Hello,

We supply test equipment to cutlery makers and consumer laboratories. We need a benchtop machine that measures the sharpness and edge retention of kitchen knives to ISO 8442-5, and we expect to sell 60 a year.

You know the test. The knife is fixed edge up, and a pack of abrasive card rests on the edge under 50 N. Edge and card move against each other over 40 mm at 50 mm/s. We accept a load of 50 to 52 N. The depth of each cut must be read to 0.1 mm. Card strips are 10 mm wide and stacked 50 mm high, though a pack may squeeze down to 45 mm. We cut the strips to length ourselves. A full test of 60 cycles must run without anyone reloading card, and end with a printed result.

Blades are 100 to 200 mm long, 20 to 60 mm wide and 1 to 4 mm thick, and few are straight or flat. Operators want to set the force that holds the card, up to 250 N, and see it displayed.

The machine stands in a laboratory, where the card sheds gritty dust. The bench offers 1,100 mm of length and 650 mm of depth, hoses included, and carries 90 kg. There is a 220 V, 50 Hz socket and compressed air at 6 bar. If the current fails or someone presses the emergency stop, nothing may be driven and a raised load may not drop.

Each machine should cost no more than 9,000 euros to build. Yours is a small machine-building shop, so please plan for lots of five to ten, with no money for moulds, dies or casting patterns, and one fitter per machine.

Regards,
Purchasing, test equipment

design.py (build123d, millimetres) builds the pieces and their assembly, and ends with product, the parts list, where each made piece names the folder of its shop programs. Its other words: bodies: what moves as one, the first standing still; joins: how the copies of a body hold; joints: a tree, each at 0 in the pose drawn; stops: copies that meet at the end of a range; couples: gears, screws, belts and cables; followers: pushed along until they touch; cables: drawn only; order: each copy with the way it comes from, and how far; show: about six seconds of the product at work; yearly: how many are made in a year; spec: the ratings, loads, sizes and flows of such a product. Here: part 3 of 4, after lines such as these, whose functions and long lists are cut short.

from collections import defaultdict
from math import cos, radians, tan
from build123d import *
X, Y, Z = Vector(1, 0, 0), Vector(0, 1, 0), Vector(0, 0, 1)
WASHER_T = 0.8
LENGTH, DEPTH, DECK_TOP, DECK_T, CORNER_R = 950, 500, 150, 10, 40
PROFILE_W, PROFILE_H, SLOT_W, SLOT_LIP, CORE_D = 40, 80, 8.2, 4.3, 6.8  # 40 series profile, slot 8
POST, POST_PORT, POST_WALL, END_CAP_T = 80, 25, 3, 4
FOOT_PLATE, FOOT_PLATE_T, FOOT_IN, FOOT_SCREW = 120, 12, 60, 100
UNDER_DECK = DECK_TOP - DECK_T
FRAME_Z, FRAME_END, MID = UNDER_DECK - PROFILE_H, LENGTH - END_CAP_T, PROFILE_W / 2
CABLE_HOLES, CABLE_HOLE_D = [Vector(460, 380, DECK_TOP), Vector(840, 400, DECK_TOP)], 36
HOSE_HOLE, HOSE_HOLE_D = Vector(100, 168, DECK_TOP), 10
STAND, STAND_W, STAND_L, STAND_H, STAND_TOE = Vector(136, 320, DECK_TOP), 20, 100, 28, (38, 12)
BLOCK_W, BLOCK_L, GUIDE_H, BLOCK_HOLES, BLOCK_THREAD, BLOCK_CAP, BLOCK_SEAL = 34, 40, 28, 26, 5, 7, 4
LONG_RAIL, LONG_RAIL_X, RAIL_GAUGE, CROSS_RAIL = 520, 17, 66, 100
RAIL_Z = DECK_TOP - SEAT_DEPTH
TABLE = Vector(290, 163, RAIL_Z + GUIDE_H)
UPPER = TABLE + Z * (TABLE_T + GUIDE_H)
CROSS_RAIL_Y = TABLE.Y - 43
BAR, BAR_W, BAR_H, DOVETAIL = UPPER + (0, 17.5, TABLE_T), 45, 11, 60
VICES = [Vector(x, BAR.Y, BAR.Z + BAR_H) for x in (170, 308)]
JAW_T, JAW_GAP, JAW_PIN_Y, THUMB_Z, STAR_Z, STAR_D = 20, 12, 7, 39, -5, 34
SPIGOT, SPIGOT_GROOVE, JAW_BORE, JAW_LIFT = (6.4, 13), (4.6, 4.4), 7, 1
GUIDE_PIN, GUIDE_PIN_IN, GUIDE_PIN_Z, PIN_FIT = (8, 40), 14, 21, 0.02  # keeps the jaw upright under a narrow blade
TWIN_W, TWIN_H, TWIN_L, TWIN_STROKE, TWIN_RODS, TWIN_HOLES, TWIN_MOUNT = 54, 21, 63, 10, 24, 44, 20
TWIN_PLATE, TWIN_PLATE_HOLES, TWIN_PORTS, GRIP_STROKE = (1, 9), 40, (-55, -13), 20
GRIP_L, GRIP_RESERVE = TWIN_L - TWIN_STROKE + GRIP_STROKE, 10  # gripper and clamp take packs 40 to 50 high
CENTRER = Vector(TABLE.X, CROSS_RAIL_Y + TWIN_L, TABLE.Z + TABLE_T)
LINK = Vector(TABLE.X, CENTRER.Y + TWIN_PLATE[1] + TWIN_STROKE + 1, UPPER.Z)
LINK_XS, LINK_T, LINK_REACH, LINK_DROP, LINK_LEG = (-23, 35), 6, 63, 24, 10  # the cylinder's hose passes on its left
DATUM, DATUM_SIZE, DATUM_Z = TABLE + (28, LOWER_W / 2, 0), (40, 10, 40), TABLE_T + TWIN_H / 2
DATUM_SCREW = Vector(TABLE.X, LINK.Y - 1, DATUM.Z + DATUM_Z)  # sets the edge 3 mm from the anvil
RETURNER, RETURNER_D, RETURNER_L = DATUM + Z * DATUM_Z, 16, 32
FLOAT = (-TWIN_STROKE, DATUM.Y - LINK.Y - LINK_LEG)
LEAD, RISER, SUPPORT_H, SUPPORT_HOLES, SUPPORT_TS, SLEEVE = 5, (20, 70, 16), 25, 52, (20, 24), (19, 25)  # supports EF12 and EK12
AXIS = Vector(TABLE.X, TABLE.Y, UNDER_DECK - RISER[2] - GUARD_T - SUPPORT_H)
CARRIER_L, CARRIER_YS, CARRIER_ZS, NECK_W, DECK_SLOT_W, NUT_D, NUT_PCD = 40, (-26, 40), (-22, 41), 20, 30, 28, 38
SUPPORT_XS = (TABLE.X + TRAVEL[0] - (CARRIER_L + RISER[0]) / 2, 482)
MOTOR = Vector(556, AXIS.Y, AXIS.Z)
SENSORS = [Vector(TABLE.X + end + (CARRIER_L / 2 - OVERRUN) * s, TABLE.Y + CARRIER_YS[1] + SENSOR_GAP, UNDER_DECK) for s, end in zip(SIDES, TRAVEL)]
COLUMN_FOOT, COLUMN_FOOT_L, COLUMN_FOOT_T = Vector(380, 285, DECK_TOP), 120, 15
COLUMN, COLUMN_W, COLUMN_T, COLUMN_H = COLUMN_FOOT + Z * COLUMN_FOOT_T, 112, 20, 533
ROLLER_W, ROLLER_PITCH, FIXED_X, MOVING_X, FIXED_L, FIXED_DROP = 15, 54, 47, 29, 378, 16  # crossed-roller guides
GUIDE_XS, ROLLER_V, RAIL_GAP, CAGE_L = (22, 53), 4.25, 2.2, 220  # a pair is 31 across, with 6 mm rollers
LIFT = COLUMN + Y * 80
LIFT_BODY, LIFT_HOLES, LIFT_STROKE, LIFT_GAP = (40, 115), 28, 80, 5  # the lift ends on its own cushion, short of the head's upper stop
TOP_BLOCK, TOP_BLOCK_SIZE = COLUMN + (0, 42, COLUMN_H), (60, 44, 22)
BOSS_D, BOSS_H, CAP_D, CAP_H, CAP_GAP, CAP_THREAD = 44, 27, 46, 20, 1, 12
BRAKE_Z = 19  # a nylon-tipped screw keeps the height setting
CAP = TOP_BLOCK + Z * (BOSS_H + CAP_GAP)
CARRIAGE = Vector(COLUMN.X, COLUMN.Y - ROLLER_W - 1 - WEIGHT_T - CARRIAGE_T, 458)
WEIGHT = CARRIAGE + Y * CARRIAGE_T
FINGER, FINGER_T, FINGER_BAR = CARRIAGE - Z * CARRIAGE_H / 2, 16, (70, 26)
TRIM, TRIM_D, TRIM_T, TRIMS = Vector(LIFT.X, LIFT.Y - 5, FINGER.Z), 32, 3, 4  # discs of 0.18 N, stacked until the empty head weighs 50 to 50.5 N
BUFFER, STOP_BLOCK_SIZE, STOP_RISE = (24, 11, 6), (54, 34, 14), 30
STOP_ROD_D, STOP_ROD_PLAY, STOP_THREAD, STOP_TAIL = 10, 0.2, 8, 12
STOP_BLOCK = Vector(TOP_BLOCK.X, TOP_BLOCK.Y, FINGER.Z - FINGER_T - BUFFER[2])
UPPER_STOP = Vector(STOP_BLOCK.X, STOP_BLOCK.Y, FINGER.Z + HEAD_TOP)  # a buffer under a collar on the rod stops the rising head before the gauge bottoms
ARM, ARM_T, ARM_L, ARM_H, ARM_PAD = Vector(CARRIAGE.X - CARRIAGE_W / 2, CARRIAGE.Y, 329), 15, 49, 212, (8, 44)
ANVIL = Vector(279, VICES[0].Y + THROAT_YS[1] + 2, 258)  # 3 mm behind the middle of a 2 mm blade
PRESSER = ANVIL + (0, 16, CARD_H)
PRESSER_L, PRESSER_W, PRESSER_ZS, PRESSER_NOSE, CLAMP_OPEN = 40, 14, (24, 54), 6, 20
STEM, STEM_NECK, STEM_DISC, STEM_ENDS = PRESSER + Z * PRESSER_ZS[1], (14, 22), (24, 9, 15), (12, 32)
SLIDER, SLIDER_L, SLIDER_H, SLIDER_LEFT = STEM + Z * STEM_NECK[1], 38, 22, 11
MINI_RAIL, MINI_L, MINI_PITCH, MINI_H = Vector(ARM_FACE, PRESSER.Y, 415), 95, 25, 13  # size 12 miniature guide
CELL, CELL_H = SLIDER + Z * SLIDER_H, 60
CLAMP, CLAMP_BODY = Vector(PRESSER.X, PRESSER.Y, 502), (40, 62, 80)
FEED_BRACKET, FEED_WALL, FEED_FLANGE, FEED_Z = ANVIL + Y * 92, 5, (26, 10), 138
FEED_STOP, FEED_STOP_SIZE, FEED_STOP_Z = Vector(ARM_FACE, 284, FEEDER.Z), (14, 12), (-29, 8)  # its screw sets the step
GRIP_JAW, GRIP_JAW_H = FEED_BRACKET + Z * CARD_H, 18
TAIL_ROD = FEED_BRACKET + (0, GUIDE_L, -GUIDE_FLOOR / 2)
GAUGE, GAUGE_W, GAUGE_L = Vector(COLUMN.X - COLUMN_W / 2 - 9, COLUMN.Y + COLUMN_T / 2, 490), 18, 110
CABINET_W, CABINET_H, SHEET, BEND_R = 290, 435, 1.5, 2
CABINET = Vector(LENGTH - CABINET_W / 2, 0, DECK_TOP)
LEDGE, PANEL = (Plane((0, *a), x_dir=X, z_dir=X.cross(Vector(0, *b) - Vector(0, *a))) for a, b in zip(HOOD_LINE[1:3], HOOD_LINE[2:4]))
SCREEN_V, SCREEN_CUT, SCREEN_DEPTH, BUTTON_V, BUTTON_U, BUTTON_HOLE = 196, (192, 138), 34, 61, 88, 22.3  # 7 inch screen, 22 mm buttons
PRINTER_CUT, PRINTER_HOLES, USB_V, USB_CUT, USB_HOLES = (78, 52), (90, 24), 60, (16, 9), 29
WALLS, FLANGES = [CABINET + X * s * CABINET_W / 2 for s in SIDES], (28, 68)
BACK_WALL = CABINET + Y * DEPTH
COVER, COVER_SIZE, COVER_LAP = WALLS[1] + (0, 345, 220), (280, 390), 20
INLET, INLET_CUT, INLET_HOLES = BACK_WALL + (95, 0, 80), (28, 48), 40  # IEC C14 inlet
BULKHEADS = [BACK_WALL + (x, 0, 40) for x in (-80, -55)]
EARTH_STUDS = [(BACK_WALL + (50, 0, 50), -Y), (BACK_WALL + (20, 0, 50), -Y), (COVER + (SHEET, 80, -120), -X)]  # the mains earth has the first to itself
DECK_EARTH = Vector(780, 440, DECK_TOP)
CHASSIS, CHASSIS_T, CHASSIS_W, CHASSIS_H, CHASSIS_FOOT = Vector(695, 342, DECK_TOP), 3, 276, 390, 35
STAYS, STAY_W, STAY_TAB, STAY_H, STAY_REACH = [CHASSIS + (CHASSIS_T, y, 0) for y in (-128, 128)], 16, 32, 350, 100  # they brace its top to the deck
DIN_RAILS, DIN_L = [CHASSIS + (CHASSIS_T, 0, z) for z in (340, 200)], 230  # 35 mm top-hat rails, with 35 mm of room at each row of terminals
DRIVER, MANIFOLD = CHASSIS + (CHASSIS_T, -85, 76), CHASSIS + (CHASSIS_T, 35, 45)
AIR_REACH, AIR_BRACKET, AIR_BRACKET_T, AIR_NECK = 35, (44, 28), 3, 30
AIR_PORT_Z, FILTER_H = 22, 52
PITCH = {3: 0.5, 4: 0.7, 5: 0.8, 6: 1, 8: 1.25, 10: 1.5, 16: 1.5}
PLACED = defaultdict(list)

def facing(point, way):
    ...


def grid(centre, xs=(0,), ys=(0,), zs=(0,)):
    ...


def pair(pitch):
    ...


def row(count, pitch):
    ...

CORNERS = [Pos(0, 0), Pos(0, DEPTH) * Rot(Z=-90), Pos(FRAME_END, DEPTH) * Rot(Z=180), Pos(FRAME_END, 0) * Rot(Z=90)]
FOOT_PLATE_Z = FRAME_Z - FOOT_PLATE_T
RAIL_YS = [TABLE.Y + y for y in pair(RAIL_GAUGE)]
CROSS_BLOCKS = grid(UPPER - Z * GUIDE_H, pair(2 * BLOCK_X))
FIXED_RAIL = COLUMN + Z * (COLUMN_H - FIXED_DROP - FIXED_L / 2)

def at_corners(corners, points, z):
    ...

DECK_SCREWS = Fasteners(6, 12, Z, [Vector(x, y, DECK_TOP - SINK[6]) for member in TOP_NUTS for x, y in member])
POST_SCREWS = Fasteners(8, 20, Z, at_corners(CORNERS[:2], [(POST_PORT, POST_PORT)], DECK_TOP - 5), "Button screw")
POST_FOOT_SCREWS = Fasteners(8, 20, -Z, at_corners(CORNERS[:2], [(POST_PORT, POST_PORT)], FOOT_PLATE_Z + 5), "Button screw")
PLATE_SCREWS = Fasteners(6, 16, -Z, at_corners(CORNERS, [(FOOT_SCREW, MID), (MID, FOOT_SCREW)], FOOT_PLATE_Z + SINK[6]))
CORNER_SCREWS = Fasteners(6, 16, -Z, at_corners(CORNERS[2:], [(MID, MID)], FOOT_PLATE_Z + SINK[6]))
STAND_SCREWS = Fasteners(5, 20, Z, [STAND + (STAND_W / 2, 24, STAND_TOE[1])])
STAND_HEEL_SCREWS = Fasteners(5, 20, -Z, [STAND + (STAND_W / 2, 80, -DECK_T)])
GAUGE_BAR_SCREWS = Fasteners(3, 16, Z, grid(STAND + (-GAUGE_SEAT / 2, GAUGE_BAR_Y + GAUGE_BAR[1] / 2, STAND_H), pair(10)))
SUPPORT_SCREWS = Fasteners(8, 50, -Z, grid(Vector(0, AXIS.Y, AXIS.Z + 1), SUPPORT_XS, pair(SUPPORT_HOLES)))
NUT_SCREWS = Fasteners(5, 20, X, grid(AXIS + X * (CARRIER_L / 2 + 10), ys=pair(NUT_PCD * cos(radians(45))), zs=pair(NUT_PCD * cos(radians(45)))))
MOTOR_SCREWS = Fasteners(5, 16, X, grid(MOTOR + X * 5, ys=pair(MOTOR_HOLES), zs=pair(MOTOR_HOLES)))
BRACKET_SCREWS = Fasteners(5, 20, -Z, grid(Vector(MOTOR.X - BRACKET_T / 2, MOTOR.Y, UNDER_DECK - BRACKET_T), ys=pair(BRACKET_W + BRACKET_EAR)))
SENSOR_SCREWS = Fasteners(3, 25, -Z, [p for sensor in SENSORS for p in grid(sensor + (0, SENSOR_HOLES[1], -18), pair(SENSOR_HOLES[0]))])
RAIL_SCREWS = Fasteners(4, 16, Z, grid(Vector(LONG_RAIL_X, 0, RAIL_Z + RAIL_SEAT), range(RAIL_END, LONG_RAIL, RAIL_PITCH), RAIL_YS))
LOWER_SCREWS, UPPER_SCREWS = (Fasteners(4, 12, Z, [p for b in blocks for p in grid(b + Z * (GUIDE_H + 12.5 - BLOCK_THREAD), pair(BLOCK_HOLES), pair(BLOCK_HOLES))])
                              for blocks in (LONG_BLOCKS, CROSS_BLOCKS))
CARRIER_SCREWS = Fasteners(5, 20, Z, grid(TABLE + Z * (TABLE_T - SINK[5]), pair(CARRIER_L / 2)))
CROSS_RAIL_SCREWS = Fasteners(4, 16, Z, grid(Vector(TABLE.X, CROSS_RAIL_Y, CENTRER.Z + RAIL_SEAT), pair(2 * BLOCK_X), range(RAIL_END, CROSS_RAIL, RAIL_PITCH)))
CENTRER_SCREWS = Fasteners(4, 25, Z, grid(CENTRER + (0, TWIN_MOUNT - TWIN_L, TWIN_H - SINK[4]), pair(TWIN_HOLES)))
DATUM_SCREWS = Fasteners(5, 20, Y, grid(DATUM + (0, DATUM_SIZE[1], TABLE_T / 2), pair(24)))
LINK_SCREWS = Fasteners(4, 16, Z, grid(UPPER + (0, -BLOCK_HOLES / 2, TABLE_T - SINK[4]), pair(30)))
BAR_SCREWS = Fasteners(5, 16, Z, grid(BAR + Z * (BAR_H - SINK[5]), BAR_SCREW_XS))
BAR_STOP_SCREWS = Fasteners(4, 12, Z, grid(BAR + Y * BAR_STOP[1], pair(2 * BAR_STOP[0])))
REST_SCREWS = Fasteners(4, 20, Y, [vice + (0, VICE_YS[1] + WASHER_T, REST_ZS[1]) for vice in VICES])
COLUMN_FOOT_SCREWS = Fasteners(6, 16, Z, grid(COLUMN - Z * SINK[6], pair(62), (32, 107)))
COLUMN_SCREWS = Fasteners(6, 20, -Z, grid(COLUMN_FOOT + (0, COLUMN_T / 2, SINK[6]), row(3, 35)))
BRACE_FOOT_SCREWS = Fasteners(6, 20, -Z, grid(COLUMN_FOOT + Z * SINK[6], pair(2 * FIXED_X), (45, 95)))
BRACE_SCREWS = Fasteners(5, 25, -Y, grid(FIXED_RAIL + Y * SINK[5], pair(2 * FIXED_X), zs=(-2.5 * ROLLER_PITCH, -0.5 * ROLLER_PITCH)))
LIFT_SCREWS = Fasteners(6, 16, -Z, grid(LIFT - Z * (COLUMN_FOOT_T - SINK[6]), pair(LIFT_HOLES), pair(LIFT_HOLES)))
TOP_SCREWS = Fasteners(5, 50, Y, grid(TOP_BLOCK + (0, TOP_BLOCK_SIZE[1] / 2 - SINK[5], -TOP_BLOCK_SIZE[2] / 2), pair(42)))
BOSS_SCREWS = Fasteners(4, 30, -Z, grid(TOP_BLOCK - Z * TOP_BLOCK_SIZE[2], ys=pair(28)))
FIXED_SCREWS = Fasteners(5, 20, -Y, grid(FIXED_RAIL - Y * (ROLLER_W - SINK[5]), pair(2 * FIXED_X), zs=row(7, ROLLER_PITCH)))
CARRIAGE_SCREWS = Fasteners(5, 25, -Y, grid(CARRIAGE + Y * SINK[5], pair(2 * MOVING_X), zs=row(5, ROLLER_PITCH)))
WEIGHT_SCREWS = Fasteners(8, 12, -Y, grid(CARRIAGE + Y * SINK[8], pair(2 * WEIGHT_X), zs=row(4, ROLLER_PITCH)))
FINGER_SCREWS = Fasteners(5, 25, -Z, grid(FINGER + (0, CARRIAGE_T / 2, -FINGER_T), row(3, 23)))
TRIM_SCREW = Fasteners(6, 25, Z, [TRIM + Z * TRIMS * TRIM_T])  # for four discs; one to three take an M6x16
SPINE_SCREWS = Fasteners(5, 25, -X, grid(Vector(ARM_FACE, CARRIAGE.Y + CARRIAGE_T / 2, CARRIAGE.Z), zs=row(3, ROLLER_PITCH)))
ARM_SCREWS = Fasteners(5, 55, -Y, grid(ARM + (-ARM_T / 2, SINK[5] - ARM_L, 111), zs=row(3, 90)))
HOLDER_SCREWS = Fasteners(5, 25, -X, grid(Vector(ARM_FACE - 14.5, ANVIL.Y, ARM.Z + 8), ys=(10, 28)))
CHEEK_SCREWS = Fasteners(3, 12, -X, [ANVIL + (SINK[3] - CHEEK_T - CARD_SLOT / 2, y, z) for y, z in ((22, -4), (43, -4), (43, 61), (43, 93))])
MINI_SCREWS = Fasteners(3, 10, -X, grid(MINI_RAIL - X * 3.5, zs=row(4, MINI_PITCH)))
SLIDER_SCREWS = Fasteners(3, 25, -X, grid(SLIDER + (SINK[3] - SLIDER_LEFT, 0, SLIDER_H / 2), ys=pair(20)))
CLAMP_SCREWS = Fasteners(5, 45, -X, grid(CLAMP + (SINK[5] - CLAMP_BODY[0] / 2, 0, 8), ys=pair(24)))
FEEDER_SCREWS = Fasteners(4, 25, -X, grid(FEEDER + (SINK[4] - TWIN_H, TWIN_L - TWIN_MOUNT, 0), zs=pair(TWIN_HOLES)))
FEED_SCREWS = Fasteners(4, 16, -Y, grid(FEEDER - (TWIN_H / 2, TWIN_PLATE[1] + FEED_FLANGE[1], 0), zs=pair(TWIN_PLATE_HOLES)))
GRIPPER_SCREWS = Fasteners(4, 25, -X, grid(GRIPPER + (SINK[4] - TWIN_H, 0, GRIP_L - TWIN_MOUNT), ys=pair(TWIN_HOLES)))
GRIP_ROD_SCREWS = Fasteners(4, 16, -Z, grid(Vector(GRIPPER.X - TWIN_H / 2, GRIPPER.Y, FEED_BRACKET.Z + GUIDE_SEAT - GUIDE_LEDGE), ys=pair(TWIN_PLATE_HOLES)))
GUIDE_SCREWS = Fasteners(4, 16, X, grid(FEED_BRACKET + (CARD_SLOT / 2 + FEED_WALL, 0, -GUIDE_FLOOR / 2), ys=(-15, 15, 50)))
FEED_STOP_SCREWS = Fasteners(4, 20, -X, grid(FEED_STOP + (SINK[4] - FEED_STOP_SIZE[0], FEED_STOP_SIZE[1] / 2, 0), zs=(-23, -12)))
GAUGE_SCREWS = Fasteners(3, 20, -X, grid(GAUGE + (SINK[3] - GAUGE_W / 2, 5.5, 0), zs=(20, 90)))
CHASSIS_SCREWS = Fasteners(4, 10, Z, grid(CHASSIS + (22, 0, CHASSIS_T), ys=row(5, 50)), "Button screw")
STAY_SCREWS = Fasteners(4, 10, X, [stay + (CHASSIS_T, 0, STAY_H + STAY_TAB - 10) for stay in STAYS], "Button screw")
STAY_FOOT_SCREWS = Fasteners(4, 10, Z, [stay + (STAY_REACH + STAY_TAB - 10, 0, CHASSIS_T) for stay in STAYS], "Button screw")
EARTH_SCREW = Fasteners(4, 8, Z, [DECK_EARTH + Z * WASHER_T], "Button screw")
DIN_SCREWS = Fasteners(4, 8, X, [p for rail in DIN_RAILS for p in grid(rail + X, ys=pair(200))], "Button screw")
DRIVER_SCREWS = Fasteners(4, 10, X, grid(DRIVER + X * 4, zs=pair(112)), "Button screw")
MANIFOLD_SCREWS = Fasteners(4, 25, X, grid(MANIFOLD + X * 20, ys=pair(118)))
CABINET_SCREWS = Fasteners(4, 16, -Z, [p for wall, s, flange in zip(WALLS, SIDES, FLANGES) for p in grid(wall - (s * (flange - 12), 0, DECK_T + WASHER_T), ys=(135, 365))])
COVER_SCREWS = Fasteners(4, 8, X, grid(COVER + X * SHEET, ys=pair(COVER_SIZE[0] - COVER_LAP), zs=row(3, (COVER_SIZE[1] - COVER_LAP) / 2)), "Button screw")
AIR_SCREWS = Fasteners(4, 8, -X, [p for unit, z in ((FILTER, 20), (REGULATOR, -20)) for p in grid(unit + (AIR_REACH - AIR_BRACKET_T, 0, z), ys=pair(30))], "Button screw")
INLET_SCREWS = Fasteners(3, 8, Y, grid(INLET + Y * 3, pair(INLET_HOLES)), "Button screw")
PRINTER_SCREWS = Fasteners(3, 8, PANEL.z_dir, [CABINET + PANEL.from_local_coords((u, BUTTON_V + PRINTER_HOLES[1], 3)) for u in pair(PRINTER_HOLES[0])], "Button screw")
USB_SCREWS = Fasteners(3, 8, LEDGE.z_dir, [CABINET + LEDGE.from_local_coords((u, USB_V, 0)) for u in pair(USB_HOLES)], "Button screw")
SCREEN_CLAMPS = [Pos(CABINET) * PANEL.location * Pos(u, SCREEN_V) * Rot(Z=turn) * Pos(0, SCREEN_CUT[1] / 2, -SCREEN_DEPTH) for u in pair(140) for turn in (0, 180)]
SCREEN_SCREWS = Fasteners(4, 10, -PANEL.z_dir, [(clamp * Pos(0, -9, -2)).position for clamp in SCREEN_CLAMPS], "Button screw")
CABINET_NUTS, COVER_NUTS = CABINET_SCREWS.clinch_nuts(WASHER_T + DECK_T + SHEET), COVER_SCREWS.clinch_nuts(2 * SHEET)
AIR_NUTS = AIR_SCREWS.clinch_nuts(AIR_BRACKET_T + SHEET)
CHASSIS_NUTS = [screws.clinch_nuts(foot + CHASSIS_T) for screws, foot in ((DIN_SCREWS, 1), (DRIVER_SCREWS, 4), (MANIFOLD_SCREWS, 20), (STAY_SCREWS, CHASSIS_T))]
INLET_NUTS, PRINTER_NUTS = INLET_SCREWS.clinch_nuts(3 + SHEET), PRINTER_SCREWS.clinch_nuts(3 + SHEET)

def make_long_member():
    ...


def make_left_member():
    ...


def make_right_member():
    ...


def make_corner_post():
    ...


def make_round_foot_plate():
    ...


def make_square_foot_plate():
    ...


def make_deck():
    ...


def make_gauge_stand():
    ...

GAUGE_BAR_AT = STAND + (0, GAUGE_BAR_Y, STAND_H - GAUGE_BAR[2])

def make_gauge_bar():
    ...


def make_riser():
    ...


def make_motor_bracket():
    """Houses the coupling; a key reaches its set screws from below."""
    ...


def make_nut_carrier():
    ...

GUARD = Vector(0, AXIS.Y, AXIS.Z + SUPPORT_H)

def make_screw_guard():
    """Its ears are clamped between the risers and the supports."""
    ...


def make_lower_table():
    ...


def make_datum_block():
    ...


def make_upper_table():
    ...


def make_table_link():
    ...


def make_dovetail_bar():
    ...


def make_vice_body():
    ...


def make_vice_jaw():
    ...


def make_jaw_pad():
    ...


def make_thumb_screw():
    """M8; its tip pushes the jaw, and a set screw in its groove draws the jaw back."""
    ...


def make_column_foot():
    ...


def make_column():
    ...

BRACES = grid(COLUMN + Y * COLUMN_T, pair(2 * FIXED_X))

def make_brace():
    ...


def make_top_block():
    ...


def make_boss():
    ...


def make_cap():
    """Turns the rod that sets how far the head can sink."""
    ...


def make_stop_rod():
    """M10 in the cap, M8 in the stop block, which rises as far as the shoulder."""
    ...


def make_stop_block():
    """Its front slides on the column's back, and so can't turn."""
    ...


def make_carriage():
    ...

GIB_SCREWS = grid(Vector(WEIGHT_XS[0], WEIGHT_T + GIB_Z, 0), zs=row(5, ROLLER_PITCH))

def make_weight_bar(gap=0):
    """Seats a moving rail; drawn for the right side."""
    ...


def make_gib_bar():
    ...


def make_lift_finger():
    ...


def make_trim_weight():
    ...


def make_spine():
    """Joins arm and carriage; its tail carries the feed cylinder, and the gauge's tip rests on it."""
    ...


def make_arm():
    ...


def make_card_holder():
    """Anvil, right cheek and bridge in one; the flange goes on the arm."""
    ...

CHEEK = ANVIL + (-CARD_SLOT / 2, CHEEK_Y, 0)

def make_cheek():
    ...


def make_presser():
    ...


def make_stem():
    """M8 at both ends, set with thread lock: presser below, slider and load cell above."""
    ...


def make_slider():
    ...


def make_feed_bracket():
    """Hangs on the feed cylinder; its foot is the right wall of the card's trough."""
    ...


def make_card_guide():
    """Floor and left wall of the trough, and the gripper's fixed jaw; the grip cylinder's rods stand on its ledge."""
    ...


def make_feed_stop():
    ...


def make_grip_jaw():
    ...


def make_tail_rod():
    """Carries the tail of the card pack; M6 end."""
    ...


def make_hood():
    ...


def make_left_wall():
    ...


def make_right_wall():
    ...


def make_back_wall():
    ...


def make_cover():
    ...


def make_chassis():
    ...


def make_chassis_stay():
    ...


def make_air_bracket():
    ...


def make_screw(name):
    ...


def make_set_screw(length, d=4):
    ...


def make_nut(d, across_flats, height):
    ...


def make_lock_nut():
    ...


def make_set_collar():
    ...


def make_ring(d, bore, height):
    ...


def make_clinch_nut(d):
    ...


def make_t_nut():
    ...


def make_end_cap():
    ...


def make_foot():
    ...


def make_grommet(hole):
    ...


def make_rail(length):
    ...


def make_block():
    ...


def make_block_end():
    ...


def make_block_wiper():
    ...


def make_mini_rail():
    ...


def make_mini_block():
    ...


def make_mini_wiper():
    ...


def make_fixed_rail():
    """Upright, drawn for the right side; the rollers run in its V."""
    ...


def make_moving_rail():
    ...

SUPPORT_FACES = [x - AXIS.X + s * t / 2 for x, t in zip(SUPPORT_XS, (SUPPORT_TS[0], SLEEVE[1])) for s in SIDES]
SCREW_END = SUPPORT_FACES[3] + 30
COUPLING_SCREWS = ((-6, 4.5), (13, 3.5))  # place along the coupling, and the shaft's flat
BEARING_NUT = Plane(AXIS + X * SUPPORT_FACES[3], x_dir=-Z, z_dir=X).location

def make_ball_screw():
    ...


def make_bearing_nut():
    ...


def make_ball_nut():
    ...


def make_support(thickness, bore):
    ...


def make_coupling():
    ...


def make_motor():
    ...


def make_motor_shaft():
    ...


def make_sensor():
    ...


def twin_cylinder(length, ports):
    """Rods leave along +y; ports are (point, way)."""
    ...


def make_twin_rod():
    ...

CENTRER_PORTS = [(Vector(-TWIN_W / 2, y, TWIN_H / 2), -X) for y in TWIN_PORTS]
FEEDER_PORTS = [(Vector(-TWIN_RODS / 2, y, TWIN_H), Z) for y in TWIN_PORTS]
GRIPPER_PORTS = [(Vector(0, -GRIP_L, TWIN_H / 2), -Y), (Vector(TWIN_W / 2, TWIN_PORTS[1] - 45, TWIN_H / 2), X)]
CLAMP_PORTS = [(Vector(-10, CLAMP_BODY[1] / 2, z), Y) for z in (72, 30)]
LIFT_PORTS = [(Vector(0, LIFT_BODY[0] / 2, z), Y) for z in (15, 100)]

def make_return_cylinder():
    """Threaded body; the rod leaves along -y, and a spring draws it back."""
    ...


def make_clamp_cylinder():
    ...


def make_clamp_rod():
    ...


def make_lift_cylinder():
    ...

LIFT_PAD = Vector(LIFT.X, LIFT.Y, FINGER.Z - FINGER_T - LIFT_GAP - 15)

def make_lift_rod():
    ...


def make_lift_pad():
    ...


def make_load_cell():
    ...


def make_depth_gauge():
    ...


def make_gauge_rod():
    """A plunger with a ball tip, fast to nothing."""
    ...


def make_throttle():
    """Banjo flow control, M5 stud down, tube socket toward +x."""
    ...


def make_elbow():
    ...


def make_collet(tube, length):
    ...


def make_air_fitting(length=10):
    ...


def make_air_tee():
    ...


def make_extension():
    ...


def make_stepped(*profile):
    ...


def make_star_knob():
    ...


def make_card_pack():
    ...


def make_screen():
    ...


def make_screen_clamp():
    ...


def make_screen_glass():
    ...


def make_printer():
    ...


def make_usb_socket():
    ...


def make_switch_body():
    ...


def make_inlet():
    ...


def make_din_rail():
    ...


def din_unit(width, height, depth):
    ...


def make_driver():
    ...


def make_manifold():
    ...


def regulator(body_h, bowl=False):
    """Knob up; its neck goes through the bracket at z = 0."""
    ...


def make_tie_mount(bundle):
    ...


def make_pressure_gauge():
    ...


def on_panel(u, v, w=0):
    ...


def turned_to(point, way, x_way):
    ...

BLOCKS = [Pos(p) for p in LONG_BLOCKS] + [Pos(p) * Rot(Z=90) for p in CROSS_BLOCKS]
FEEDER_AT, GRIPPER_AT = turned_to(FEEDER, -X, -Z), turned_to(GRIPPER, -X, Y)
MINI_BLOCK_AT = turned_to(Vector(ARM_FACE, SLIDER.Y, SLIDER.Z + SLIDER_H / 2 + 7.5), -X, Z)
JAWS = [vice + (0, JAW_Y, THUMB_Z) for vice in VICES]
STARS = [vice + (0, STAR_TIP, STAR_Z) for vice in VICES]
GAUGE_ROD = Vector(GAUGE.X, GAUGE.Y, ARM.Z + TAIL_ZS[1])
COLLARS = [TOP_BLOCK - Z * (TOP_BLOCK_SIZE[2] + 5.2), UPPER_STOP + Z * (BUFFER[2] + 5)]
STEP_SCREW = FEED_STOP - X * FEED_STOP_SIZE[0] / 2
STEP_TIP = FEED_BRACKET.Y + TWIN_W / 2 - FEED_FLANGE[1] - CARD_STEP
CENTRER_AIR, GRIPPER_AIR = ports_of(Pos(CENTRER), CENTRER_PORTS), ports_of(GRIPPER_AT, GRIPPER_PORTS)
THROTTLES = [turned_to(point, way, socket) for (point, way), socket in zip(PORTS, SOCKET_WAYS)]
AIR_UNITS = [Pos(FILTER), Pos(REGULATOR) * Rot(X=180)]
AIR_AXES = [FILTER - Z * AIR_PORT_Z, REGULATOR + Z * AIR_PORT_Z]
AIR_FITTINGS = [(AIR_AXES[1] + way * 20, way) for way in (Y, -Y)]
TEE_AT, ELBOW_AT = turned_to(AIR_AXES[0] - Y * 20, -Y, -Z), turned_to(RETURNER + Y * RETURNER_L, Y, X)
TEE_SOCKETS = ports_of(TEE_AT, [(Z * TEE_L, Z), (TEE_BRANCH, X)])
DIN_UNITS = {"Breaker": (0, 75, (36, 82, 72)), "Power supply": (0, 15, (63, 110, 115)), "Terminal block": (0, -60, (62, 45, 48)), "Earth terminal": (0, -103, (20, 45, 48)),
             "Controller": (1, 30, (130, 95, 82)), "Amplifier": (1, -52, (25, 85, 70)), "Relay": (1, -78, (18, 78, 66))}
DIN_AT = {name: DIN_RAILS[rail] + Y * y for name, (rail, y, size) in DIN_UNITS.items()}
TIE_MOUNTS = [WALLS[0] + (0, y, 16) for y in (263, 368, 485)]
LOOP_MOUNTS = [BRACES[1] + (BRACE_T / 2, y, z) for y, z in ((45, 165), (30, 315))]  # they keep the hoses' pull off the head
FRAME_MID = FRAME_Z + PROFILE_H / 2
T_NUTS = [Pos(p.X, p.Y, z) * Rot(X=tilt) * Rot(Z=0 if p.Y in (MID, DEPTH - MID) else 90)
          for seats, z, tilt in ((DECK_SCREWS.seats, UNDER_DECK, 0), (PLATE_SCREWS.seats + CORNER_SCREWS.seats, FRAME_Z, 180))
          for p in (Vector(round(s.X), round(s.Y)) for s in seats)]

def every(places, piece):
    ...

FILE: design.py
def screws(name):
    return every(PLACED[name], make_screw(name))


if __name__ == "__main__":
    assembly = Compound(children=[
        Pos(0, 0, DECK_TOP) * make_deck(),  # Deck-1
        *every(grid(Vector(POST, 0, FRAME_MID), ys=(MID, DEPTH - MID)), make_long_member()),  # Long member
        Pos(MID, POST, FRAME_MID) * Rot(Z=90) * make_left_member(),  # Left member-1
        Pos(FRAME_END - MID, PROFILE_W, FRAME_MID) * Rot(Z=90) * make_right_member(),  # Right member-1
        *every([c * Pos(Z=FRAME_Z) for c in CORNERS[:2]], make_corner_post()),  # Corner post
        *every([c * Pos(Z=FOOT_PLATE_Z) for c in CORNERS[:2]], make_round_foot_plate()),  # Round foot plate
        *every([c * Pos(Z=FOOT_PLATE_Z) for c in CORNERS[2:]], make_square_foot_plate()),  # Square foot plate
        *every(at_corners(CORNERS, [(FOOT_IN, FOOT_IN)], 0), make_foot()),  # Foot
        *every(at_corners(CORNERS, [(FOOT_IN, FOOT_IN)], FOOT_PLATE_Z - 8.4), make_nut(10, 16, 8.4)),  # Foot nut
        *every(grid(Vector(FRAME_END, 0, FRAME_MID), ys=(MID, DEPTH - MID)), make_end_cap()),  # End cap
        *every(T_NUTS, make_t_nut()),  # T-nut
        *every(CABLE_HOLES, make_grommet(CABLE_HOLE_D)),  # Grommet
        Pos(HOSE_HOLE) * make_grommet(HOSE_HOLE_D),  # Hose grommet-1
        Pos(STAND) * make_gauge_stand(),  # Gauge stand-1
        Pos(GAUGE_BAR_AT) * make_gauge_bar(),  # Gauge bar-1
        *every([Pos(x, AXIS.Y, UNDER_DECK) for x in SUPPORT_XS], make_riser()),  # Riser
        Pos(GUARD) * make_screw_guard(),  # Screw guard-1
        Pos(SUPPORT_XS[0], AXIS.Y, AXIS.Z) * make_support(SUPPORT_TS[0], 10),  # Free support-1
        Pos(SUPPORT_XS[1], AXIS.Y, AXIS.Z) * make_support(SUPPORT_TS[1], SLEEVE[0]),  # Fixed support-1
        facing(AXIS + X * SUPPORT_FACES[2], X) * make_ring(SLEEVE[0], 12, SLEEVE[1]),  # Inner rings-1
        Pos(AXIS) * make_ball_screw(),  # Ball screw-1
        Pos(AXIS + X * CARRIER_L / 2) * make_ball_nut(),  # Ball nut-1
        BEARING_NUT * make_bearing_nut(),  # Bearing nut-1
        BEARING_NUT * facing((11, 0, 6), X) * make_set_screw(5),  # Nut set screw-1
        Pos(AXIS + X * SCREW_END) * make_coupling(),  # Coupling-1
        *every([facing(AXIS + (SCREW_END + x, 0, -flat - 8), -Z) for x, flat in COUPLING_SCREWS], make_set_screw(8)),  # Coupling set screw
        Pos(MOTOR) * make_motor_bracket(),  # Motor bracket-1
        Pos(MOTOR) * make_motor(),  # Motor-1
        Pos(MOTOR) * make_motor_shaft(),  # Motor shaft-1
        Pos(AXIS) * make_nut_carrier(),  # Nut carrier-1
        *every(SENSORS, make_sensor()),  # Limit sensor
        *every([Pos(LONG_RAIL_X, y, RAIL_Z) for y in RAIL_YS], make_rail(LONG_RAIL)),  # Long rail
        *every([Pos(p.X, CROSS_RAIL_Y, p.Z) * Rot(Z=90) for p in CROSS_BLOCKS], make_rail(CROSS_RAIL)),  # Cross rail
        *every(BLOCKS, make_block()),  # Ball block
        *every([b * Rot(Z=turn) * Pos(BLOCK_L / 2) for b in BLOCKS for turn in (0, 180)], make_block_end()),  # Block end
        *every([b * Rot(Z=turn) * Pos(BLOCK_L / 2 + BLOCK_CAP) for b in BLOCKS for turn in (0, 180)], make_block_wiper()),  # Block wiper
        Pos(TABLE) * make_lower_table(),  # Lower table-1
        Pos(CENTRER) * twin_cylinder(TWIN_L, CENTRER_PORTS),  # Centring cylinder-1
        *every([Pos(CENTRER + Y * TWIN_STROKE), FEEDER_AT], make_twin_rod()),  # Twin rod
        ELBOW_AT * make_elbow(),  # Elbow-1
        Pos(DATUM) * make_datum_block(),  # Datum block-1
        Pos(RETURNER) * make_return_cylinder(),  # Return cylinder-1
        facing(RETURNER - Y * FLOAT[1], Y) * make_ring(5, 0, 18),  # Return rod-1
        facing(RETURNER + Y * DATUM_SIZE[1], Y) * make_nut(RETURNER_D, 22, 5),  # Return nut-1
        facing(DATUM_SCREW + Y * 20, Y) * make_set_screw(20, 6),  # Datum screw-1
        facing(DATUM_SCREW + Y * (1 + LINK_LEG), Y) * make_nut(6, 10, 5.2),  # Datum nut-1
        Pos(LINK) * make_table_link(),  # Table link-1
        Pos(UPPER) * make_upper_table(),  # Upper table-1
        Pos(BAR) * make_dovetail_bar(),  # Dovetail bar-1
        *every(VICES, make_vice_body()),  # Vice body
        *every(JAWS, make_vice_jaw()),  # Vice jaw
        *every([jaw + Y * JAW_T for jaw in JAWS], make_jaw_pad()),  # Jaw pad
        *every([facing(jaw + (0, GUIDE_PIN_IN, GUIDE_PIN_Z - THUMB_Z), -Y) for jaw in JAWS], make_ring(GUIDE_PIN[0], 0, GUIDE_PIN[1])),  # Guide pin
        *every([facing(seat, -Y) for seat in REST_SCREWS.seats], make_ring(9, 4.3, WASHER_T)),  # Rest washer
        *every([facing(jaw, -Y) for jaw in JAWS], make_thumb_screw()),  # Thumb screw
        *every([facing(jaw + (-SPIGOT_GROOVE[0] / 2 - 12.1, JAW_PIN_Y, 0), -X) for jaw in JAWS], make_set_screw(12)),  # Jaw set screw
        *every([facing(star, -Y) for star in STARS], make_star_knob()),  # Star knob
        Pos(COLUMN_FOOT) * make_column_foot(),  # Column foot-1
        Pos(COLUMN) * make_column(),  # Column-1
        *every(BRACES, make_brace()),  # Brace
        Pos(STOP_BLOCK) * make_stop_block(),  # Stop block-1

        *every([STOP_BLOCK, UPPER_STOP], make_ring(*BUFFER)),  # Buffer

        Pos(LIFT) * make_lift_cylinder(),  # Lift cylinder-1
        Pos(LIFT_PAD) * make_lift_rod(),  # Lift rod-1
        Pos(LIFT_PAD) * make_lift_pad(),  # Lift pad-1
        Pos(TOP_BLOCK) * make_top_block(),  # Top block-1
        Pos(TOP_BLOCK) * make_boss(),  # Boss-1
        facing(TOP_BLOCK + (0, 21, BRAKE_Z), Y) * make_set_screw(16),  # Brake screw-1
        Pos(CAP) * make_cap(),  # Cap-1
        Pos(CAP - Z * CAP_GAP) * make_ring(24, STOP_ROD_D + 0.3, CAP_GAP),  # Thrust washer-1
        Pos(STOP_BLOCK + Z * STOP_RISE) * make_stop_rod(),  # Stop rod-1
        *every(COLLARS, make_set_collar()),  # Set collar
        *every([facing(collar + X * 10, X) for collar in COLLARS], make_set_screw(5)),  # Collar set screw
        facing(STOP_BLOCK - Z * STOP_BLOCK_SIZE[2], -Z) * make_lock_nut(),  # Stop nut-1
        facing(CAP + (0, 21, CAP_THREAD / 2), Y) * make_set_screw(16),  # Cap set screw-1
        *every([Pos(FIXED_RAIL) * Rot(Y=turn) for turn in (0, 180)], make_fixed_rail()),  # Fixed rail
        *every([Pos(COLUMN.X, COLUMN.Y, CARRIAGE.Z) * Rot(Y=turn) for turn in (0, 180)], make_moving_rail()),  # Moving rail
        Pos(GAUGE) * make_depth_gauge(),  # Depth gauge-1
        Pos(GAUGE_ROD) * make_gauge_rod(),  # Depth gauge rod-1
        Pos(CARRIAGE) * make_carriage(),  # Carriage-1
        Pos(WEIGHT) * Rot(Y=180) * make_weight_bar(),  # Weight bar-1
        Pos(WEIGHT) * make_gib_bar(),  # Gib bar-1
        *every([facing(WEIGHT + (GUIDE_XS[0] - 5, p.Y, p.Z), -X) for p in GIB_SCREWS], make_set_screw(5)),  # Gib screw
        Pos(FINGER) * make_lift_finger(),  # Lift finger-1
        *every([TRIM + Z * i * TRIM_T for i in range(TRIMS)], make_trim_weight()),  # Trim weight
        Pos(ARM) * make_spine(),  # Spine-1
        Pos(ARM) * make_arm(),  # Arm-1
        Pos(ANVIL) * make_card_holder(),  # Card holder-1
        Pos(CHEEK) * make_cheek(),  # Cheek-1
        Pos(ANVIL) * make_card_pack(),  # Card pack-1
        Pos(PRESSER) * make_presser(),  # Presser-1
        Pos(STEM) * make_stem(),  # Stem-1
        Pos(SLIDER) * make_slider(),  # Slider-1
        turned_to(MINI_RAIL, -X, Z) * make_mini_rail(),  # Mini rail-1
        MINI_BLOCK_AT * make_mini_block(),  # Mini block-1
        *every([MINI_BLOCK_AT * Rot(Z=turn) * Pos(13.5) for turn in (0, 180)], make_mini_wiper()),  # Mini wiper
        Pos(CELL) * make_load_cell(),  # Load cell-1
        Pos(CELL + Z * CELL_H) * make_nut(8, 13, 4),  # Rod nut-1
        Pos(CELL + Z * CELL_H) * make_clamp_rod(),  # Clamp rod-1
        Pos(CLAMP) * make_clamp_cylinder(),  # Clamp cylinder-1
        FEEDER_AT * twin_cylinder(TWIN_L, FEEDER_PORTS),  # Feed cylinder-1
        Pos(FEED_BRACKET) * make_feed_bracket(),  # Feed bracket-1
        Pos(FEED_BRACKET) * make_card_guide(),  # Card guide-1
        Pos(FEED_STOP) * make_feed_stop(),  # Feed stop-1
        facing((STEP_SCREW.X, STEP_TIP - 30, STEP_SCREW.Z), -Y) * make_set_screw(30, 6),  # Step screw-1
        facing(STEP_SCREW, -Y) * make_nut(6, 10, 5.2),  # Step nut-1
        GRIPPER_AT * twin_cylinder(GRIP_L, GRIPPER_PORTS),  # Grip cylinder-1
        GRIPPER_AT * Pos(Y=GRIP_RESERVE) * make_twin_rod(),  # Grip rod-1
        facing(*GRIPPER_AIR[0]) * make_extension(),  # Port extension-1
        Pos(GRIP_JAW) * make_grip_jaw(),  # Grip jaw-1
        facing(TAIL_ROD, Y) * make_tail_rod(),  # Tail rod-1
        *every(THROTTLES, make_throttle()),  # Throttle
        *every([t * facing((13, 0, 8), X) for t in THROTTLES], make_collet(4, 5)),  # Throttle collet
        Pos(CABINET) * make_hood(),  # Hood-1
        Pos(WALLS[0]) * make_left_wall(),  # Left wall-1
        Pos(WALLS[1]) * make_right_wall(),  # Right wall-1
        Pos(BACK_WALL) * make_back_wall(),  # Back wall-1
        Pos(COVER) * make_cover(),  # Cover-1
        on_panel(0, SCREEN_V) * make_screen(),  # Touchscreen-1
        on_panel(0, SCREEN_V, 5.5) * make_screen_glass(),  # Screen glass-1
        *every(SCREEN_CLAMPS, make_screen_clamp()),  # Screen clamp
        on_panel(0, BUTTON_V) * make_printer(),  # Printer-1
        Pos(CABINET) * LEDGE.location * Pos(0, USB_V) * make_usb_socket(),  # USB socket-1
        on_panel(-BUTTON_U, BUTTON_V) * make_ring(60, BUTTON_HOLE, 1),  # Stop disc-1
        on_panel(-BUTTON_U, BUTTON_V, 1) * make_switch_body(),  # Stop switch-1
        on_panel(-BUTTON_U, BUTTON_V, 1) * make_stepped((11, 6), (11, 16), (18, 17), (18, 27, 3), (12, 29), (11, 28)),  # Stop button-1
        on_panel(BUTTON_U, BUTTON_V) * make_switch_body(),  # Start switch-1
        on_panel(BUTTON_U, BUTTON_V) * make_stepped((11, 5), (11, 12, 1)),  # Start button-1
        *every([on_panel(u, BUTTON_V, -SHEET - 6) for u in pair(2 * BUTTON_U)], make_nut(22, 27, 6)),  # Switch nut
        Pos(INLET) * make_inlet(),  # Mains inlet-1
        *every([facing(*stud) for stud in EARTH_STUDS], make_ring(4, 0, 12)),  # Earth stud
        *every([facing(p + way * (SHEET + WASHER_T), way) for p, way in EARTH_STUDS], make_nut(4, 7, 3.2)),  # Earth nut
        *every([facing(p + way * SHEET, way) for p, way in EARTH_STUDS] + [DECK_EARTH], make_ring(8, 4.3, WASHER_T)),  # Earth washer
        *every(CABINET_SCREWS.seats, make_ring(9, 4.3, WASHER_T)),  # Cabinet washer
        *every([facing(p, Y) for p in BULKHEADS], make_stepped((7, -16), (7, 0), (9, 0), (9, 4), (6, 4), (6, 12))),  # Bulkhead union
        *every([facing(p - Y * SHEET, -Y) for p in BULKHEADS], make_nut(14, 17, 4)),  # Bulkhead nut
        Pos(CHASSIS) * make_chassis(),  # Chassis-1
        *every(STAYS, make_chassis_stay()),  # Chassis stay
        *every(DIN_RAILS, make_din_rail()),  # DIN rail
        Pos(DIN_AT["Breaker"]) * din_unit(*DIN_UNITS["Breaker"][2]),  # Breaker-1
        Pos(DIN_AT["Power supply"]) * din_unit(*DIN_UNITS["Power supply"][2]),  # Power supply-1
        Pos(DIN_AT["Terminal block"]) * din_unit(*DIN_UNITS["Terminal block"][2]),  # Terminal block-1
        Pos(DIN_AT["Earth terminal"]) * din_unit(*DIN_UNITS["Earth terminal"][2]),  # Earth terminal-1
        Pos(DIN_AT["Controller"]) * din_unit(*DIN_UNITS["Controller"][2]),  # Controller-1
        Pos(DIN_AT["Amplifier"]) * din_unit(*DIN_UNITS["Amplifier"][2]),  # Amplifier-1
        Pos(DIN_AT["Relay"]) * din_unit(*DIN_UNITS["Relay"][2]),  # Relay-1
        Pos(DRIVER) * make_driver(),  # Motor driver-1
        Pos(MANIFOLD) * make_manifold(),  # Valve manifold-1
        *every(AIR_UNITS, make_air_bracket()),  # Air bracket
        AIR_UNITS[0] * regulator(FILTER_H, bowl=True),  # Filter regulator-1
        AIR_UNITS[0] * Pos(Z=-FILTER_H) * make_stepped((3, -70), (3, -62), (6, -60), (6, -53), (15, -50, 5), (15, -8), (17, -8), (17, 0), (15, 0), (15, 6)),  # Filter bowl-1
        AIR_UNITS[1] * regulator(38),  # Regulator-1
        *every([unit * Pos(Z=AIR_BRACKET_T) for unit in AIR_UNITS], make_ring(37, AIR_NECK, 6)),  # Regulator nut
        *every([facing(p - X * 20, -X) for p in AIR_AXES], make_pressure_gauge()),  # Pressure gauge
        *every([facing(p - X * 44, -X) for p in AIR_AXES], make_ring(35, 0, 1)),  # Gauge dial
        facing(AIR_AXES[0] + Y * 20, Y) * make_stepped((6.6, -8), (6.6, 0), (9, 0), (9, 8), (14, 8, 2), (14, 42, 2), (5, 42), (5, 62)),  # Air inlet-1
        *every([facing(*f) for f in AIR_FITTINGS], make_air_fitting()),  # Air fitting
        *every([facing(p + way * 10, way) for p, way in AIR_FITTINGS], make_collet(6, 9)),  # Fitting collet
        TEE_AT * make_air_tee(),  # Air tee-1
        *every([facing(*socket) for socket in TEE_SOCKETS], make_collet(6, 9)),  # Tee collet
        *every(TIE_MOUNTS, make_tie_mount(13)),  # Tie mount
        *every([turned_to(p, Y, -X) for p in LOOP_MOUNTS], make_tie_mount(19)),  # Loop mount

        *every(PLACED["Clinch nut M3"], make_clinch_nut(3)),  # Clinch nut M3
        *every(PLACED["Clinch nut M4"], make_clinch_nut(4)),  # Clinch nut M4
        *screws("Button screw M3x8"),  # Button screw M3x8
        *screws("Button screw M4x8"),  # Button screw M4x8
        *screws("Button screw M4x10"),  # Button screw M4x10
        *screws("Button screw M8x20"),  # Button screw M8x20
        *screws("Cap screw M3x10"),  # Cap screw M3x10
        *screws("Cap screw M3x12"),  # Cap screw M3x12
        *screws("Cap screw M3x16"),  # Cap screw M3x16
        *screws("Cap screw M3x20"),  # Cap screw M3x20
        *screws("Cap screw M3x25"),  # Cap screw M3x25
        *screws("Cap screw M4x12"),  # Cap screw M4x12
        *screws("Cap screw M4x16"),  # Cap screw M4x16
        *screws("Cap screw M4x20"),  # Cap screw M4x20
        *screws("Cap screw M4x25"),  # Cap screw M4x25
        *screws("Cap screw M4x30"),  # Cap screw M4x30
        *screws("Cap screw M5x16"),  # Cap screw M5x16
        *screws("Cap screw M5x20"),  # Cap screw M5x20
        *screws("Cap screw M5x25"),  # Cap screw M5x25
        *screws("Cap screw M5x45"),  # Cap screw M5x45
        *screws("Cap screw M5x50"),  # Cap screw M5x50
        *screws("Cap screw M5x55"),  # Cap screw M5x55
        *screws("Cap screw M6x12"),  # Cap screw M6x12
        *screws("Cap screw M6x16"),  # Cap screw M6x16
        *screws("Cap screw M6x20"),  # Cap screw M6x20
        *screws("Cap screw M6x25"),  # Cap screw M6x25
        *screws("Cap screw M8x12"),  # Cap screw M8x12
        *screws("Cap screw M8x50"),  # Cap screw M8x50
    ])

# ---------------------------------------------------------------- The product
ALUMINIUM, PROFILE, SHEET_STEEL = "aluminium 6061-T6", "aluminium 6063-T6", "steel DC01"
MADE = {
    (ALUMINIUM, "aluminium"): [
        "Round foot plate", "Square foot plate", "Gauge stand", "Gauge bar", "Riser", "Motor bracket", "Nut carrier", "Lower table", "Upper table", "Table link", "Datum block",
        "Column foot", "Column", "Brace", "Top block", "Boss", "Carriage", "Weight bar", "Lift finger", "Spine", "Arm", "Card holder", "Cheek", "Presser", "Grip jaw",
        "Gib bar", "Stop block", "Card guide", "Feed stop"],
    (ALUMINIUM, "#8e908c aluminium"): ["Deck"],
    (ALUMINIUM, "#6b6c68 aluminium"): ["Slider", "Feed bracket", "Tail rod"],
    (ALUMINIUM, "#161616 aluminium"): ["Cap"],
    (PROFILE, "aluminium"): ["Long member", "Left member", "Right member", "Corner post"],
    ("alloy steel 42CrMo4", "#aeb2b6 steel"): ["Dovetail bar", "Vice body", "Vice jaw"],  # satin nickel plate
    ("stainless steel 303", "stainless steel"): ["Thumb screw", "Stem", "Stop rod"],
    (SHEET_STEEL, "#e6e7e1 paint"): ["Hood", "Left wall", "Right wall", "Back wall", "Cover"],
    (SHEET_STEEL, "zinc steel"): ["Air bracket", "Trim weight"],
    ("galvanised steel DX51D", "zinc steel"): ["Chassis", "Chassis stay", "Screw guard"],
    ("rubber NBR", "black rubber"): ["Jaw pad"],
}


def thread(d, start, end, male=False, pitch=None):
    return {"male": male, "d": d, "pitch": pitch or PITCH[d], "from": start, "to": end}


def tapped(d, points, way, depth):
    return [thread(d, point, point + way * depth) for point in points]


def port_threads(ports):
    return [thread(5, point, point - way * 6) for point, way in ports]


def stud(d, length, pitch=None):
    return [thread(d, (0, 0, 0), (0, 0, -length), True, pitch)]


def nut(d, height, pitch=None):
    return [thread(d, (0, 0, 0), (0, 0, height), False, pitch)]


def bought(name, finish=None, grams=None, threads=None, material=None):
    return {k: v for k, v in dict(bought=name, finish=finish, grams=grams, threads=threads, material=material).items() if v}


BALL_BLOCK, MINI_BLOCK, BALL_SCREW = "ball block for size 15 rail, holes 26 x 26", "ball block for size 12 miniature rail", "ball screw 16 x 5 with flanged nut"
TWIN, GRIP, RETURN = "twin-rod air cylinder 16 x 10", "twin-rod air cylinder 16 x 20 with reed switch", "threaded-body air cylinder 10 x 10, M16 x 1.5, spring return"
STEPPER = "closed-loop stepper motor NEMA 23 with encoder, 24 V 2 A 0.6 Nm"
TORQUE_LIMIT = 400  # N mm, set in the driver; cut, seals and reversal take 250. A vice that meets the head stalls the table at 450 N at most, and the driver trips
ROLLERS, FIXED_SUPPORT = "crossed-roller guide 15 x 31 with anti-creep cage, cut and drilled to order", "ball screw support EK12 with two angular-contact bearings"
LIFT_NAME, CLAMP_NAME, GAUGE_NAME = "compact air cylinder 25 x 80 with rubber cushions", f"free-mount air cylinder 32 x {CLAMP_OPEN + GRIP_RESERVE}, rod end M8, ports M5", "linear displacement gauge 80 mm with free plunger, 0.01 mm, 24 V"
THROTTLE, FITTING, TEE, DIAL = "one-way flow control M5, tube 4", "push-in fitting G1/4", "swivel push-in run tee G1/4", "pressure gauge 42 mm, 10 bar, G1/8"
SCREEN, FILTER_NAME = "7 inch touchscreen 24 V 5 W", "filter-regulator G1/4, 10 bar"
STOP, START = "emergency stop switch 22 mm, latching, 1 NC, 24 V 10 A", "push button switch 22 mm, green, 1 NO, 24 V"
G_QUARTER, G_EIGHTH = (13.2, 1.337), (9.7, 0.907)
AIR_THREADS = [thread(AIR_NECK, (0, 0, 0), (0, 0, 10), True, 1.5)] + [
    thread(d, way * 20 - Z * AIR_PORT_Z, way * 10 - Z * AIR_PORT_Z, False, pitch) for way, (d, pitch) in ((Y, G_QUARTER), (-Y, G_QUARTER), (-X, G_EIGHTH))]
PLATE_THREADS = tapped(4, grid(Vector(0, TWIN_PLATE[1], TWIN_H / 2), pair(TWIN_PLATE_HOLES)), -Y, 8)
SWITCH_THREAD = [thread(22, (0, 0, 0), (0, 0, -15), True, 1)]
BOUGHT = {
    "Foot": bought("levelling foot 60 with M10 stud", "black rubber", 90, [thread(10, (0, 0, 75), (0, 0, 26), True)], "steel"),
    "Foot nut": bought("ISO4032 M10"),
    "End cap": bought("end cap with ribbed pegs for profile 40 x 80", "black plastic", 14, material="PA6"),
    "T-nut": bought("T-nut M6 for slot 8", "zinc steel", 13, [thread(6, (0, 0, -1.3), (0, 0, -10.3))]),
    "Grommet": bought("cable grommet for a 36 mm hole", "black rubber", 5, material="rubber"),
    "Hose grommet": bought("cable grommet for a 10 mm hole", "black rubber", 1, material="rubber"),
    "Free support": bought("ball screw support EF12 with radial bearing", "blackened steel", 330),
    "Fixed support": bought(FIXED_SUPPORT, "blackened steel", 420), "Inner rings": bought(FIXED_SUPPORT, "steel", 30),
    "Ball screw": bought(BALL_SCREW, "steel", 510, [thread(16, (SUPPORT_FACES[1] + 1, 0, 0), (SUPPORT_FACES[2], 0, 0), True, LEAD),
                                                    thread(12, (SUPPORT_FACES[3] + 14, 0, 0), (SUPPORT_FACES[3] - 2, 0, 0), True, 1)]),
    "Ball nut": bought(BALL_SCREW, "steel", 180, [thread(16, (-32, 0, 0), (10, 0, 0), False, LEAD)]),
    "Bearing nut": bought("bearing lock nut M12 x 1", "blackened steel", 18, nut(12, 12, 1) + [thread(4, (9.5, 0, 6), (6, 0, 6))]),
    "Nut set screw": bought("ISO4026 M4x5", "blackened steel"), "Coupling set screw": bought("ISO4026 M4x8", "blackened steel"),
    "Coupling": bought("flexible coupling 10 x 8", "aluminium", 35, tapped(4, [Vector(x, 0, -12.5) for x, flat in COUPLING_SCREWS], Z, 8)),
    "Motor": bought(STEPPER, "black paint", 800), "Motor shaft": bought(STEPPER, "steel"),
    "Limit sensor": bought("inductive proximity sensor 18 x 18, range 5 mm, 24 V", "#e0b020 plastic", 30),
    "Long rail": bought("profile rail size 15 x 520, hardened and ground", "steel", 750),
    "Cross rail": bought("profile rail size 15 x 100, hardened and ground", "steel", 145),
    "Ball block": bought(BALL_BLOCK, "steel", 160, tapped(4, grid(Z * GUIDE_H, pair(BLOCK_HOLES), pair(BLOCK_HOLES)), -Z, BLOCK_THREAD)),
    "Block end": bought(BALL_BLOCK, "#1c7a45 plastic", 6), "Block wiper": bought(BALL_BLOCK, "#a8161c plastic", 3),
    "Centring cylinder": bought(TWIN, "aluminium", 160, port_threads(CENTRER_PORTS)),
    "Feed cylinder": bought(TWIN, "aluminium", 160, port_threads(FEEDER_PORTS)),
    "Grip cylinder": bought(GRIP, "aluminium", 180, port_threads(GRIPPER_PORTS)),
    "Twin rod": bought(TWIN, "steel", 55, PLATE_THREADS), "Grip rod": bought(GRIP, "steel", 55, PLATE_THREADS),
    "Elbow": bought("swivel push-in elbow M5, tube 4", "black plastic", 4, stud(5, 4)),
    "Return cylinder": bought(RETURN, "nickel", 30, [thread(RETURNER_D, Y * 0.5, Y * 26, True)] + port_threads([(Y * RETURNER_L, Y)])), "Return rod": bought(RETURN, "chrome", 3),
    "Return nut": bought("panel nut M16 x 1.5", "nickel", 7, nut(RETURNER_D, 5)),
    "Datum screw": bought("ISO4026 M6x20", "blackened steel"), "Datum nut": bought("ISO4032 M6"),
    "Step screw": bought("ISO4026 M6x30", "blackened steel"), "Step nut": bought("ISO4032 M6"),
    "Guide pin": bought("ISO2338 8x40"), "Rest washer": bought("ISO7089 M4"),
    "Gib screw": bought("ISO4026 M4x5", "blackened steel"),  # set with thread lock
    "Jaw set screw": bought("ISO4026 M4x12", "blackened steel"),  # stands clear in its groove, set with thread lock
    "Cap set screw": bought("ISO4026 M4x16", "blackened steel"), "Brake screw": bought("nylon-tipped set screw M4 x 16", "blackened steel", 1, stud(4, 16)),
    "Star knob": bought("star knob 34 with stud M6 x 32", "black plastic", 20, [thread(6, (0, 0, 0), (0, 0, 32), True)]),
    "Buffer": bought("rubber washer 24 x 11 x 6, 90 Shore A", "black rubber", 3, material="rubber"),
    "Lift cylinder": bought(LIFT_NAME, "aluminium", 380, tapped(6, grid(Vector(), pair(LIFT_HOLES), pair(LIFT_HOLES)), Z, 9.5) + port_threads(LIFT_PORTS)),
    "Lift rod": bought(LIFT_NAME, "chrome", 100, nut(6, -12)),
    "Lift pad": bought("urethane bumper 20 x 15 with M6 stud", "#c08a30 plastic", 9, stud(6, 10)),
    "Stop nut": bought("ISO7040 M8"), "Thrust washer": bought("thrust washer 10 x 24 x 1, acetal", "black plastic", 1, material="acetal (POM)"),
    "Set collar": bought("set collar 10 x 20 x 10", "blackened steel", 18, [thread(4, X * 10, X * 5)]), "Collar set screw": bought("ISO4026 M4x5", "blackened steel"),
    "Fixed rail": bought(ROLLERS, "steel", 600),
    "Moving rail": bought(ROLLERS, "steel", 420, tapped(5, grid(Vector(MOVING_X, -ROLLER_W - 1), zs=row(5, ROLLER_PITCH)), Y, ROLLER_W)),
    "Depth gauge": bought(GAUGE_NAME, "dark grey paint", 80), "Depth gauge rod": bought(GAUGE_NAME, "chrome", 10),
    "Card pack": {**bought("pack of silica test card 10 x 50", "#7a5628 card", 55, material="card"), "prop": True},
    "Mini rail": bought("miniature profile rail size 12 x 95, hardened and ground", "steel", 60),
    "Mini block": bought(MINI_BLOCK, "steel", 30, tapped(3, grid(Z * MINI_H, pair(15), pair(20)), -Z, 4)), "Mini wiper": bought(MINI_BLOCK, "#a8161c plastic", 2),
    "Load cell": bought("S-type load cell 500 N, M8", "#a09a88 steel", 130, nut(8, 12) + [thread(8, (0, 0, CELL_H), (0, 0, CELL_H - 12))]),
    "Rod nut": bought("ISO4035 M8"),
    "Clamp cylinder": bought(CLAMP_NAME, "aluminium", 360, port_threads(CLAMP_PORTS)),
    "Clamp rod": bought(CLAMP_NAME, "chrome", 65, [thread(8, (0, 0, -10), (0, 0, 8), True)]),
    "Port extension": bought("extension nipple M5 x 28", "nickel", 12, stud(5, 4) + [thread(5, (0, 0, 28), (0, 0, 22))]),
    "Throttle": bought(THROTTLE, "black plastic", 7, stud(5, 4)), "Throttle collet": bought(THROTTLE, "#1450c8 plastic", 1),
